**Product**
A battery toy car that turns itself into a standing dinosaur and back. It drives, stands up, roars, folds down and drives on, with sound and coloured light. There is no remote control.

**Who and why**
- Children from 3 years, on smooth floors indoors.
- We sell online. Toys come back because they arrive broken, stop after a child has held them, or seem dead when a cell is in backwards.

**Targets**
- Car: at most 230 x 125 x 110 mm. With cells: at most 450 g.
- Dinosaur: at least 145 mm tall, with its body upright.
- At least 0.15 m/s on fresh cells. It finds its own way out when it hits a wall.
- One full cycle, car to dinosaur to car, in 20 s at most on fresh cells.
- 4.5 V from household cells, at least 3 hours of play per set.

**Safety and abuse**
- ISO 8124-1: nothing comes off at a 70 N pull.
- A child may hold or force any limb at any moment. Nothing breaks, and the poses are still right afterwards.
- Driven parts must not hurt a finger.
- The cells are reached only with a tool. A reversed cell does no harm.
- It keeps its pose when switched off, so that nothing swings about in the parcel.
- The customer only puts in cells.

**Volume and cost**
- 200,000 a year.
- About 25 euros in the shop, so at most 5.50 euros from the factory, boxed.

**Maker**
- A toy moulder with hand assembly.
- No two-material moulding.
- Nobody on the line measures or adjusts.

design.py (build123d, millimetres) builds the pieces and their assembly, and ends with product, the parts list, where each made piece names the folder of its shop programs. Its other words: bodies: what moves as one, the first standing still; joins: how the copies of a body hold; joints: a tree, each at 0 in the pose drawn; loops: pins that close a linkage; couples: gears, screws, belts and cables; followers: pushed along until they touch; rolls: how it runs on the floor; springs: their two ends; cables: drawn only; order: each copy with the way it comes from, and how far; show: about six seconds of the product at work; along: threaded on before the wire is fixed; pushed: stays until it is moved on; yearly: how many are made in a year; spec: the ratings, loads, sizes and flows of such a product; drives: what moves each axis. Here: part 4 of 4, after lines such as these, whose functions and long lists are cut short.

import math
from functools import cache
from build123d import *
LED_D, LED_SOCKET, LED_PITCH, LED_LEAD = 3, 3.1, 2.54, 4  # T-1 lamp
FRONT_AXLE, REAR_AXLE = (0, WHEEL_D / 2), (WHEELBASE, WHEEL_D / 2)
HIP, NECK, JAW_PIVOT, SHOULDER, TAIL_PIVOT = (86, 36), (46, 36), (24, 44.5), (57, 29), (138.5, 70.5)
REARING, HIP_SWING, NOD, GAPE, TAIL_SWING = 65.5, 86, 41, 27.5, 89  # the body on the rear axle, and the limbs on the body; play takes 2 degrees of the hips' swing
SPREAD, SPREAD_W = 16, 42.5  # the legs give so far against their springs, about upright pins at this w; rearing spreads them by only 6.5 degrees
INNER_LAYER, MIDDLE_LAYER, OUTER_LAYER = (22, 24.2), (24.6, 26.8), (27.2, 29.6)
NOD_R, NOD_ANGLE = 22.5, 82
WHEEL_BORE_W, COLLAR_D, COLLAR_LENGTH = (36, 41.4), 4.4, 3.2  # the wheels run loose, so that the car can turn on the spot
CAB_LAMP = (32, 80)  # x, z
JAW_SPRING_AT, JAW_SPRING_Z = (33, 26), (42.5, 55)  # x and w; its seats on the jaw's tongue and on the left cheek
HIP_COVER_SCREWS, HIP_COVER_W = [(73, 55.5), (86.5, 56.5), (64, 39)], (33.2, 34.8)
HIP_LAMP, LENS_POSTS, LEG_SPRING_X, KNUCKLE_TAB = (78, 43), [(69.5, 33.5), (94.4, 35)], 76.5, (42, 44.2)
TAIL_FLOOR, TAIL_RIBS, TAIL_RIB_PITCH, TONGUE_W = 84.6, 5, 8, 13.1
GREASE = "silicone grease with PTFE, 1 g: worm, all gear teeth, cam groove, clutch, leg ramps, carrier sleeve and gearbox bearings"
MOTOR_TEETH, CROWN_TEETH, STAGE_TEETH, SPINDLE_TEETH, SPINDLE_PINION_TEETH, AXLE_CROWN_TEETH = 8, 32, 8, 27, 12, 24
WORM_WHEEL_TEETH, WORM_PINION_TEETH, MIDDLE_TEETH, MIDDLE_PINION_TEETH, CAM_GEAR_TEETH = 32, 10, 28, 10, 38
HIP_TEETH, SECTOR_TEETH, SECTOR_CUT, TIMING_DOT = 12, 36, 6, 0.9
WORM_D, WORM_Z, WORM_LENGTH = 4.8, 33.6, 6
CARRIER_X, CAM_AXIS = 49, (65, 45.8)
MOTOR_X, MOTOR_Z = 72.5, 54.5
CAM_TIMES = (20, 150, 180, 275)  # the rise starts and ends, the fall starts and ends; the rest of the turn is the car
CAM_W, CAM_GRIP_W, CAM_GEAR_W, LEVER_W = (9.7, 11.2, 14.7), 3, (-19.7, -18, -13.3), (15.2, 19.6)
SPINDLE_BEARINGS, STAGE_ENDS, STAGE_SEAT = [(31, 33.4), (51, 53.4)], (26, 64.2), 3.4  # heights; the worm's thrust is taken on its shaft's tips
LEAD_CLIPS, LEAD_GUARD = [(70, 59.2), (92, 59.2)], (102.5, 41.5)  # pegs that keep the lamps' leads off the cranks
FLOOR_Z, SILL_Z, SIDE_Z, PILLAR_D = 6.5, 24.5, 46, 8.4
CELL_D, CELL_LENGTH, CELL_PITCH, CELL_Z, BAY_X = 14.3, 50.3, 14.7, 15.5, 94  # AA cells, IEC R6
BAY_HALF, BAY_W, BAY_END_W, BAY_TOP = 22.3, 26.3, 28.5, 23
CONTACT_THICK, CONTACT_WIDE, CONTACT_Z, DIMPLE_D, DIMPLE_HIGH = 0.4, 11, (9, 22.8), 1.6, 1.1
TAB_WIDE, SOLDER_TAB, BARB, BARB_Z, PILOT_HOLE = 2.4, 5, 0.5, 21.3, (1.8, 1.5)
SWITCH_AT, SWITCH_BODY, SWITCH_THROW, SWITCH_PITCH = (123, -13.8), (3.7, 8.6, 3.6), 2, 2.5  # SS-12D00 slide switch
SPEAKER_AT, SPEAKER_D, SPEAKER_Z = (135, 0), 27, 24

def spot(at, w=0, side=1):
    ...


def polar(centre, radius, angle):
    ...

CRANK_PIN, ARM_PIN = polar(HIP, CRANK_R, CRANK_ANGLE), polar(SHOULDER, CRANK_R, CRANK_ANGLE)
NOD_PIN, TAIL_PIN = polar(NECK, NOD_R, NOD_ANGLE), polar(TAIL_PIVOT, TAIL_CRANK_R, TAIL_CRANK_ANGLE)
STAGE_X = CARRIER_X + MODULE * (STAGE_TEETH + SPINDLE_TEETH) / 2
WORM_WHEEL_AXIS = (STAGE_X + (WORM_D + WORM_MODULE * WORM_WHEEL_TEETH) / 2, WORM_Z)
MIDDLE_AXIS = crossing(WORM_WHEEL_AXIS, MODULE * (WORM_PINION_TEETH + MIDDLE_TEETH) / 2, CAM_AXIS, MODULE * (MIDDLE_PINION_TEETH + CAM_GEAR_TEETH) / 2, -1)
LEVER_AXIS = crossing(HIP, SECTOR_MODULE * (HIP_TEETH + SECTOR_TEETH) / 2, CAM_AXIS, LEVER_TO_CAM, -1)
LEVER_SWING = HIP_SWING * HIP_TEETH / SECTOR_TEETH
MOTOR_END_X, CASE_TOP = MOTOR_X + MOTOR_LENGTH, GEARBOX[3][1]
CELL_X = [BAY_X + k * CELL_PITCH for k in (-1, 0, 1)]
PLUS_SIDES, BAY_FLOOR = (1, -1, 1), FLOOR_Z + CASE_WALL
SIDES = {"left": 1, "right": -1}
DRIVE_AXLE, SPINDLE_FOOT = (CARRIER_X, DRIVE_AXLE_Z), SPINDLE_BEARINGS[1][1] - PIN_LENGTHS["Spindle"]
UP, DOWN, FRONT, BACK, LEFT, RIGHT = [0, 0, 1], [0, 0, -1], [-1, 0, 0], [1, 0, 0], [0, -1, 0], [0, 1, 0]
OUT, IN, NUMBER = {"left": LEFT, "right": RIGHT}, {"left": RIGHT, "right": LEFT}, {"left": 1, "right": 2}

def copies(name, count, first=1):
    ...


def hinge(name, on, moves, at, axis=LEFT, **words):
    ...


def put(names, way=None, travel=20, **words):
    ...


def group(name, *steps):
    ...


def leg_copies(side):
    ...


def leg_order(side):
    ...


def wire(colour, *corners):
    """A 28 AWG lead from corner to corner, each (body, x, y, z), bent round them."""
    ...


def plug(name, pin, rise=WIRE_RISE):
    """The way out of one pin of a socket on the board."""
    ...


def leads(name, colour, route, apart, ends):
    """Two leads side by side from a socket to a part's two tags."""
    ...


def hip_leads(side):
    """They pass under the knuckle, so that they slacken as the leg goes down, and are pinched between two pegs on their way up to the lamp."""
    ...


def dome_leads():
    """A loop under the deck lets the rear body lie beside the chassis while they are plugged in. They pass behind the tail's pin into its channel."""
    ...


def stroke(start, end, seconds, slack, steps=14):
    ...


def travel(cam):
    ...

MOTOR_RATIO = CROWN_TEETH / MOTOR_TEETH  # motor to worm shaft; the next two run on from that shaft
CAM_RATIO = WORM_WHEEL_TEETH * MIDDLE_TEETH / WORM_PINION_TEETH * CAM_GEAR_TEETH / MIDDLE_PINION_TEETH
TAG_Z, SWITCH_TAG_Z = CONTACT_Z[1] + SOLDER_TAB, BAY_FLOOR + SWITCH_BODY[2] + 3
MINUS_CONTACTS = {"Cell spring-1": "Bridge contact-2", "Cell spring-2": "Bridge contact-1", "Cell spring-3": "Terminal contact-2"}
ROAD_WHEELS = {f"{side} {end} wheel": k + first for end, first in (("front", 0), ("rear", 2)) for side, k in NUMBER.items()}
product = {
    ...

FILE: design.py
    "bodies": {
        # Nothing is fixed to the floor: the rear axle stands first because it keeps its place while the body rears
        "rear axle": ["Rear axle-1", *copies("Axle collar", 2)],
        "chassis": ["Chassis-1", "Rear body-1", "Gearbox left-1", "Gearbox right-1", "Cam cover-1", "Motor-1",
                    *copies("Neck pin", 2), "Jaw pin-2", *copies("Gear pin", 2), *copies("Stub axle", 2, 3),
                    "Battery door-1", *copies("Cell", 3), *copies("Cell spring", 3), *copies("Terminal contact", 2), *copies("Bridge contact", 2),
                    "Switch-1", "Speaker-1", "Board-1", "Tilt switch-1",
                    *copies("Gearbox screw", 3), *copies("Foot screw", 4), *copies("Body screw", 4), *copies("Board screw", 2), "Door screw-1"],
        "rotor": ["Motor rotor-1", "Motor pinion-1"],
        "worm": ["Stage shaft-1", "Crown gear-1", "Worm-1", "Stage pinion-1"],
        "worm wheel": ["Worm wheel-1"],
        "middle gear": ["Middle gear-1"],
        "cam": ["Cam-1", "Cam pin-1", "Cam gear-1"],
        "lever": ["Cam lever-1"],
        # Pinion, dog and spring turn with the hip shaft until the clutch slips, which has no joint here
        "hips": ["Hip shaft-1", "Hip pinion-1", "Clutch dog-1", "Clutch spring-1", "Clutch hub-1", *copies("Hip crank", 2),
                 *copies("Knuckle", 2), *copies("Lock pin", 2), *copies("Spread pin", 2), *copies("Leg spring", 2)],
        **{f"{side} leg": leg_copies(side) for side in SIDES},
        **{wheel: [f"Tyre-{k}", f"Hub-{k}"] for wheel, k in ROAD_WHEELS.items()},
        **{f"{side} link": [f"Side link-{k}"] for side, k in NUMBER.items()},
        **{f"{side} arm": [f"{side.title()} arm-1"] for side in SIDES},
        "head": ["Upper teeth-1", "Head shell-1", "Windscreen-1", "Roof cap-1", "Lamp-1", "Jaw pin-1", "Jaw spring-1", *copies("Head screw", 4)],
        "jaw": ["Jaw-1"],
        "tail rod": ["Tail rod-1", "Stub axle-5"],
        "tail": ["Tail-1", "Dome-1", "Lamp-4", "Tail pin-1"],
        "spindle": ["Spindle-1", "Spindle gear-1", "Spindle pinion-1"],
        "carrier": ["Carrier-1", "Carrier cap-1", *copies("Carrier screw", 2)],
        "drive wheels": ["Drive axle-1", "Axle crown-1", *copies("Drive wheel", 2), *copies("Tread", 2)],
        "knob": ["Switch knob-1"],
    },
    "joins": [
        *([a, b, "press"] for b, on in {
            "Motor rotor-1": ["Motor pinion-1"],
            "Stage shaft-1": ["Crown gear-1", "Worm-1", "Stage pinion-1"],
            "Spindle-1": ["Spindle gear-1", "Spindle pinion-1"],
            "Drive axle-1": ["Axle crown-1", *copies("Drive wheel", 2)],
            "Hip shaft-1": ["Clutch hub-1", *copies("Hip crank", 2)],
            "Rear axle-1": copies("Axle collar", 2),
            "Left wheel cover-1": ["Stub axle-1"],
            "Right wheel cover-1": ["Stub axle-2"],
            "Gearbox left-1": copies("Gear pin", 2),
            "Gearbox right-1": ["Neck pin-2", "Jaw pin-2", "Stub axle-4"],
            "Cam cover-1": ["Neck pin-1", "Stub axle-3"],
            "Tail rod-1": ["Stub axle-5"],
            "Cam pin-1": ["Cam-1", "Cam gear-1"],
            "Upper teeth-1": ["Jaw pin-1"],
            "Tail-1": ["Tail pin-1"],
        }.items() for a in on),
        # The treads are stretched onto their rims
        *([f"{a}-{k}", f"{b}-{k}", "press"] for a, b in (("Tread", "Drive wheel"), ("Spread pin", "Knuckle"), ("Lock pin", "Knuckle")) for k in NUMBER.values()),
        *([f"Hub-{k}", f"Tyre-{k}", "glue"] for k in ROAD_WHEELS.values()),
        *([a, b, "glue"] for a, b in (("Windscreen-1", "Head shell-1"), ("Roof cap-1", "Head shell-1"), ("Lamp-1", "Head shell-1"), ("Dome-1", "Tail-1"),
                                      ("Lamp-4", "Tail-1"), ("Speaker-1", "Chassis-1"), ("Switch-1", "Chassis-1"))),
        *([f"{kind} contact-{k}", "Chassis-1", "snap"] for kind in ("Terminal", "Bridge") for k in (1, 2)),
        *([spring, plate, "solder"] for spring, plate in MINUS_CONTACTS.items()),
        ["Tilt switch-1", "Board-1", "solder"],
        *([f"{side.title()} {name}-1", f"{side.title()} leg-1", "glue"] for side in SIDES for name in ("claw", "lens")),
        *([f"Lamp-{k + 1}", f"{side.title()} hip cover-1", "glue"] for side, k in NUMBER.items()),
    ],
    "joints": [
        # A free hinge: the floor, pushing back on the driven legs, raises and holds the body, and is called its load
        hinge("rearing", "rear axle", "chassis", spot(REAR_AXLE), RIGHT, range=[0, REARING], holds_by="load"),
        hinge("cam", "chassis", "cam", spot(CAM_AXIS)),
        hinge("middle gear", "chassis", "middle gear", spot(MIDDLE_AXIS, -14)),
        hinge("worm wheel", "chassis", "worm wheel", spot(WORM_WHEEL_AXIS, -9)),
        hinge("worm", "chassis", "worm", [STAGE_X, 0, WORM_Z], UP),
        hinge("rotor", "chassis", "rotor", [MOTOR_X, 0, MOTOR_Z], FRONT),
        hinge("spindle", "chassis", "spindle", [CARRIER_X, 0, SPINDLE_BEARINGS[0][0]], UP),
        hinge("swivel", "chassis", "carrier", [CARRIER_X, 0, SILL_Z], UP),
        hinge("drive wheels", "carrier", "drive wheels", spot(DRIVE_AXLE)),
        # Hips, arms, head and tail have the cam's stroke as their range; forced by hand, with the clutch slipping, they go a few degrees further
        hinge("lever", "chassis", "lever", spot(LEVER_AXIS, sum(LEVER_W) / 2), RIGHT, range=[0, LEVER_SWING]),
        hinge("hips", "chassis", "hips", spot(HIP), range=[0, HIP_SWING]),
        *(hinge(f"{side} spread", "hips", f"{side} leg", spot(HIP, SPREAD_W, s), [0, 0, s], range=[0, SPREAD]) for side, s in SIDES.items()),
        *(hinge(f"{side} {end} wheel", on, f"{side} {end} wheel", spot(axle, sum(WHEEL_BORE_W) / 2, s))
          for side, s in SIDES.items() for end, on, axle in (("front", f"{side} leg", FRONT_AXLE), ("rear", "rear axle", REAR_AXLE))),
        *(hinge(f"{side} arm", "chassis", f"{side} arm", spot(SHOULDER, sum(OUTER_LAYER) / 2, s), range=[0, HIP_SWING]) for side, s in SIDES.items()),
        *(hinge(f"{side} link", f"{side} arm", f"{side} link", spot(ARM_PIN, sum(MIDDLE_LAYER) / 2, s), RIGHT, range=[0, HIP_SWING]) for side, s in SIDES.items()),
        hinge("neck", "chassis", "head", spot(NECK), range=[0, NOD]),
        hinge("jaw", "head", "jaw", spot(JAW_PIVOT), range=[0, GAPE]),
        hinge("tail", "chassis", "tail", spot(TAIL_PIVOT), RIGHT, range=[0, TAIL_SWING]),
        hinge("tail rod", "tail", "tail rod", spot(TAIL_PIN, TONGUE_W - 1.5, -1), range=[0, TAIL_SWING + 3]),
        {"name": "switch", "type": "slide", "on": "chassis", "moves": "knob", "at": [*SWITCH_AT, BAY_FLOOR], "axis": RIGHT, "range": [0, SWITCH_THROW]},
    ],
    "loops": [
        *({"between": [f"{side} link", "hips"], "at": spot(CRANK_PIN, sum(MIDDLE_LAYER) / 2, s), "axis": LEFT} for side, s in SIDES.items()),
        {"between": ["left link", "head"], "at": spot(NOD_PIN, sum(MIDDLE_LAYER) / 2), "axis": LEFT,
         "type": "slot", "along": spot(polar((0, 0), 1, NOD_ANGLE + 20))},
        {"between": ["tail rod", "hips"], "at": spot(CRANK_PIN, sum(INNER_LAYER) / 2, -1), "axis": LEFT},
    ],
    "couples": [
        {"follows": "rotor", "drive": "worm", "ratio": MOTOR_RATIO, "between": ["Motor pinion-1", "Crown gear-1"]},
        {"follows": "spindle", "drive": "worm", "ratio": -STAGE_TEETH / SPINDLE_TEETH, "between": ["Spindle gear-1", "Stage pinion-1"]},
        # A differential: the wheels follow the spindle less the swivel, so blocked wheels turn the carrier; the swivel's share is left out
        {"follows": "drive wheels", "drive": "spindle", "ratio": -SPINDLE_PINION_TEETH / AXLE_CROWN_TEETH, "between": ["Axle crown-1", "Spindle pinion-1"]},
        {"follows": "worm wheel", "drive": "worm", "ratio": 1 / WORM_WHEEL_TEETH, "between": ["Worm wheel-1", "Worm-1"]},
        {"follows": "middle gear", "drive": "worm wheel", "ratio": -WORM_PINION_TEETH / MIDDLE_TEETH, "between": ["Middle gear-1", "Worm wheel-1"]},
        {"follows": "cam", "drive": "middle gear", "ratio": -MIDDLE_PINION_TEETH / CAM_GEAR_TEETH, "between": ["Cam gear-1", "Middle gear-1"]},
        {"follows": "hips", "drive": "lever", "ratio": SECTOR_TEETH / HIP_TEETH, "between": ["Hip pinion-1", "Cam lever-1"]},
    ],
    "followers": [
        # The groove drives the lever both ways and holds it in the dwells
        {"joint": "lever", "between": ["Cam lever-1", "Cam-1"], "pushed": True},
        {"joint": "jaw", "between": ["Jaw-1", "Jaw pin-2"], "toward": -1},
        {"joint": "left spread", "between": ["Left hip cover-1", "Cam cover-1"], "toward": -1},
        {"joint": "right spread", "between": ["Right hip cover-1", "Gearbox right-1"], "toward": -1},
    ],
    "springs": [
        *({"copy": f"Leg spring-{NUMBER[side]}", "from": [f"{side} leg", spot((LEG_SPRING_X, HIP[1]), HIP_COVER_W[1], s)],
           "to": ["hips", spot((LEG_SPRING_X, HIP[1]), KNUCKLE_TAB[0], s)]} for side, s in SIDES.items()),
        {"copy": "Jaw spring-1", "from": ["jaw", spot((JAW_SPRING_AT[0], JAW_SPRING_Z[0]), JAW_SPRING_AT[1])],
         "to": ["head", spot((JAW_SPRING_AT[0], JAW_SPRING_Z[1]), JAW_SPRING_AT[1])]},
    ],
    # The road wheels only idle. The treads drive the car, but they swivel and leave the floor as it rears, so they aren't listed
    "rolls": {"along": FRONT, "wheels": [[wheel, f"Tyre-{k}"] for wheel, k in ROAD_WHEELS.items()]},
    # The one motor (0.9 mN m rated, 3.2 stalled, 85 % through the crown gear) drives the wheels at 0.22 m/s and the cam once in 14 s.
    # Rearing asks 0.9 to 1.8 mN m of the 3.1 at the worm, greased; the clutch slips before the motor stalls.
    # It runs all the time, with no controller; its drive is stated at the worm shaft, where the two trains part
    "drives": [{"joint": "worm", "by": ["Motor-1", "Motor rotor-1"], "rated": 0.0009 * MOTOR_RATIO * 0.85,
                "peak": 0.0032 * MOTOR_RATIO * 0.85, "speed": 5700 * 6 / MOTOR_RATIO}],
    # One rail: 4.5 V from three AA cells, about 0.35 A with light and sound, through the slide switch and a 0.75 A resettable fuse.
    # The motor (red and black pair; 0.2 A, 0.6 A stalled) hangs on it by a resettable fuse that holds 0.2 A and trips at 0.4. The voice chip drives the speaker (white pair)
    # by a transistor and, through resistors, the lamps of the cab (brown pair), the hips (blue pairs) and the dome (green pair).
    # The leads are soldered at their parts; those to the board end in plugs (cells JST XH, motor JST ZH, speaker PicoBlade, lamps JST PH),
    # which are left undrawn. The voice chip roars once the tilt switch on the board has stayed closed for 2.5 s
    "cables": [
        wire("red", ("chassis", CELL_X[0] + TAB_WIDE / 2, -BAY_END_W, TAG_Z - 1), ("chassis", 89, -28.6, 26.4), ("chassis", 106, -28.4, 26),
             ("chassis", 120.5, -23, 26.4), ("chassis", *SWITCH_AT, SWITCH_TAG_Z)),
        wire("red", *plug("cells", -1), ("chassis", 116.4, -5, 47.6), ("chassis", 116.4, -7, 28), ("chassis", 122, -9, 24),
             ("chassis", SWITCH_AT[0], SWITCH_AT[1] + SWITCH_PITCH, SWITCH_TAG_Z)),
        wire("black", *plug("cells", 1), ("chassis", 116.4, 4.5, 47.6), ("chassis", 116.4, 5, 30), ("chassis", 116.6, 23, 28.5),
             ("chassis", CELL_X[2] + 0.6, BAY_END_W - CONTACT_THICK - 0.3, TAG_Z - 1)),
        *leads("motor", "red", [("chassis", 113, 7.5, 47.6), ("chassis", 108, 8, 44)], RIGHT,
               lambda pin: [("chassis", MOTOR_END_X - 2.5, 11.5 + pin, 44), ("chassis", MOTOR_END_X - 1.5, 11, MOTOR_Z + 3.6 * pin)]),
        *leads("speaker", "white", [("chassis", 149.6, 4, 47.6), ("chassis", 149.6, 4, 31)], RIGHT,
               lambda pin: [("chassis", SPEAKER_AT[0] + 9.5, 4 + 2 * pin, SPEAKER_Z + 2.6)]),
        *leads("cab", "brown", [("chassis", 119, -16, 56), ("chassis", 113, -22.6, 57), ("chassis", 98, -22.8, LEAD_CLIPS[1][1]),
                                ("chassis", 60, -22.8, LEAD_CLIPS[0][1]), ("chassis", 55, -22.6, 68), ("chassis", 46, -13, 67), ("chassis", 35, -10, 51),
                                 ("chassis", 27, -9, 51), ("head", 34, -4, 70), ("head", 43.5, -1, 73)], UP,
               lambda pin: [("head", CAB_LAMP[0] + 11, pin * LED_PITCH / 2, CAB_LAMP[1]), ("head", CAB_LAMP[0] + 1 + LED_LEAD, pin * LED_PITCH / 2, CAB_LAMP[1])]),
        *hip_leads("left"), *hip_leads("right"), *dome_leads(),
    ],
    "order": [
        group("worm shaft", put("Stage shaft-1"), put("Stage pinion-1", DOWN), put("Worm-1", DOWN), put("Crown gear-1", UP)),
        group("motor", put(["Motor-1", "Motor rotor-1"]), put("Motor pinion-1", FRONT)),
        group("drive axle", put("Drive axle-1"), put("Axle crown-1", LEFT),
              *(put(f"{name}-{k}", OUT[side]) for side, k in NUMBER.items() for name in ("Drive wheel", "Tread"))),
        group("spindle", put("Spindle-1"), put("Spindle pinion-1", DOWN)),
        group("carrier", put("Carrier-1"), put("@spindle", DOWN, 50), put("Spindle gear-1", UP, 25), put("@drive axle", DOWN, 30),
              put("Carrier cap-1", DOWN), put(copies("Carrier screw", 2), DOWN)),
        group("hip shaft", put("Hip shaft-1"), put("Clutch hub-1", RIGHT, 50), put("Clutch spring-1", LEFT, 50), put("Clutch dog-1", LEFT, 40)),
        group("cam", put("Cam pin-1"), put("Cam-1", LEFT, 40)),
        group("partition", put("Gearbox left-1"), put(copies("Gear pin", 2), RIGHT, 35)),
        group("drive train", put("@worm shaft"), put("@motor", path=[[0, 0, -2], [25, 0, 0]]), put("@carrier", FRONT, 40)),
        group("gearbox", put("Cam cover-1"), put("Cam lever-1", RIGHT, 45), put("Hip pinion-1", RIGHT, 35), put("@cam", RIGHT, 55), put("@partition", RIGHT, 55),
              put("Worm wheel-1", RIGHT, 45), put("@drive train", RIGHT, 60), put("@hip shaft", RIGHT, 65),
              put("Middle gear-1", RIGHT, 35), put("Cam gear-1", RIGHT, 30),
              put("Gearbox right-1", RIGHT, 50), put(copies("Gearbox screw", 3), LEFT, 30)),
        group("head", put("Head shell-1"), put("Windscreen-1", UP, 40), put("Roof cap-1", UP), put("Lamp-1", BACK, 35)),
        group("tail", put("Tail-1"), put("Lamp-4", UP), put("Dome-1", UP)),
        group("rear body", put("Rear body-1"), put("@tail", path=[[-4.5, 0, 4.2], [0, 0, 30]]), put("Tail pin-1", LEFT, 50),
              put("Tail rod-1", DOWN, 40), put("Stub axle-5", path=[[0, -13, 0], [0, 0, -40]])),
        *leg_order("left"), *leg_order("right"),
        *(group(plate.lower(), put(plate), put(spring, [0, -side, 0])) for (spring, plate), side in zip(MINUS_CONTACTS.items(), PLUS_SIDES)),
        group("board", put("Board-1"), put("Tilt switch-1", UP)),
        put("Chassis-1"),
        *(put(name, DOWN, 30) for name in ("Terminal contact-1", *(f"@{plate.lower()}" for plate in MINUS_CONTACTS.values()))),
        put(["Switch-1", "Switch knob-1"], UP, 50),
        put("Speaker-1", UP, 40),
        put("@board", UP, 30),
        put(copies("Board screw", 2), UP),
        put("@gearbox", UP, 60),
        put(copies("Foot screw", 4), UP, 50),
        put("Upper teeth-1", FRONT, 40),
        *(put(f"Neck pin-{k}", OUT[side]) for side, k in NUMBER.items()),
        *(put(f"Side link-{k}", OUT[side]) for side, k in NUMBER.items()),
        put("@head", UP, 50),
        put(copies("Head screw", 4), DOWN, 30),
        put("Jaw spring-1", DOWN, 60),
        put("Jaw-1", DOWN, 40),
        put(copies("Jaw pin", 2), RIGHT, 65),
        put("@rear body", UP, 60),
        put(copies("Body screw", 4), DOWN, 55),
        *(step for side, k in NUMBER.items()
          for step in (put(f"Hip crank-{k}", OUT[side], 30), put(f"{side.title()} arm-1", OUT[side]),
                       put(f"Stub axle-{k + 2}", OUT[side]), put(f"@{side} leg", OUT[side], 35), put(f"Lock pin-{k}", DOWN, 45))),
        put("Rear axle-1", LEFT, 90),
        *(put(copy, OUT[side], 25) for side, k in NUMBER.items() for copy in (f"Tyre-{k + 2}", f"Axle collar-{k}", f"Hub-{k + 2}")),
        put(copies("Cell", 3), DOWN, 25),
        put("Battery door-1", path=[[4, 0, -1], [0, 0, -20]], turn={"at": [BAY_X - BAY_HALF - 2, 0, BAY_FLOOR], "axis": RIGHT, "angle": 12}),
        put("Door screw-1", DOWN),
    ],
    # One cycle
    "show": [
        {"light": True, "seconds": 0.2},
        {"move": {"switch": SWITCH_THROW, "worm": CAM_TIMES[0] * CAM_RATIO, "roll": travel(CAM_TIMES[0])}, "seconds": 0.9, "steady": True},
        *stroke(*CAM_TIMES[:2], 2.2, -0.3),
        {"move": {"worm": CAM_TIMES[2] * CAM_RATIO, "swivel": 360}, "seconds": 1.1, "steady": True},
        *stroke(*CAM_TIMES[2:], 1.7, 0.9),
        {"move": {"worm": (CAM_TIMES[3] + 8) * CAM_RATIO, "roll": travel(CAM_TIMES[0] + 8)}, "seconds": 0.4, "steady": True},
    ],
    "spec": {"size": [205, 110, 97], "grams": 405, "volts": 4.5, "grease": GREASE},
}
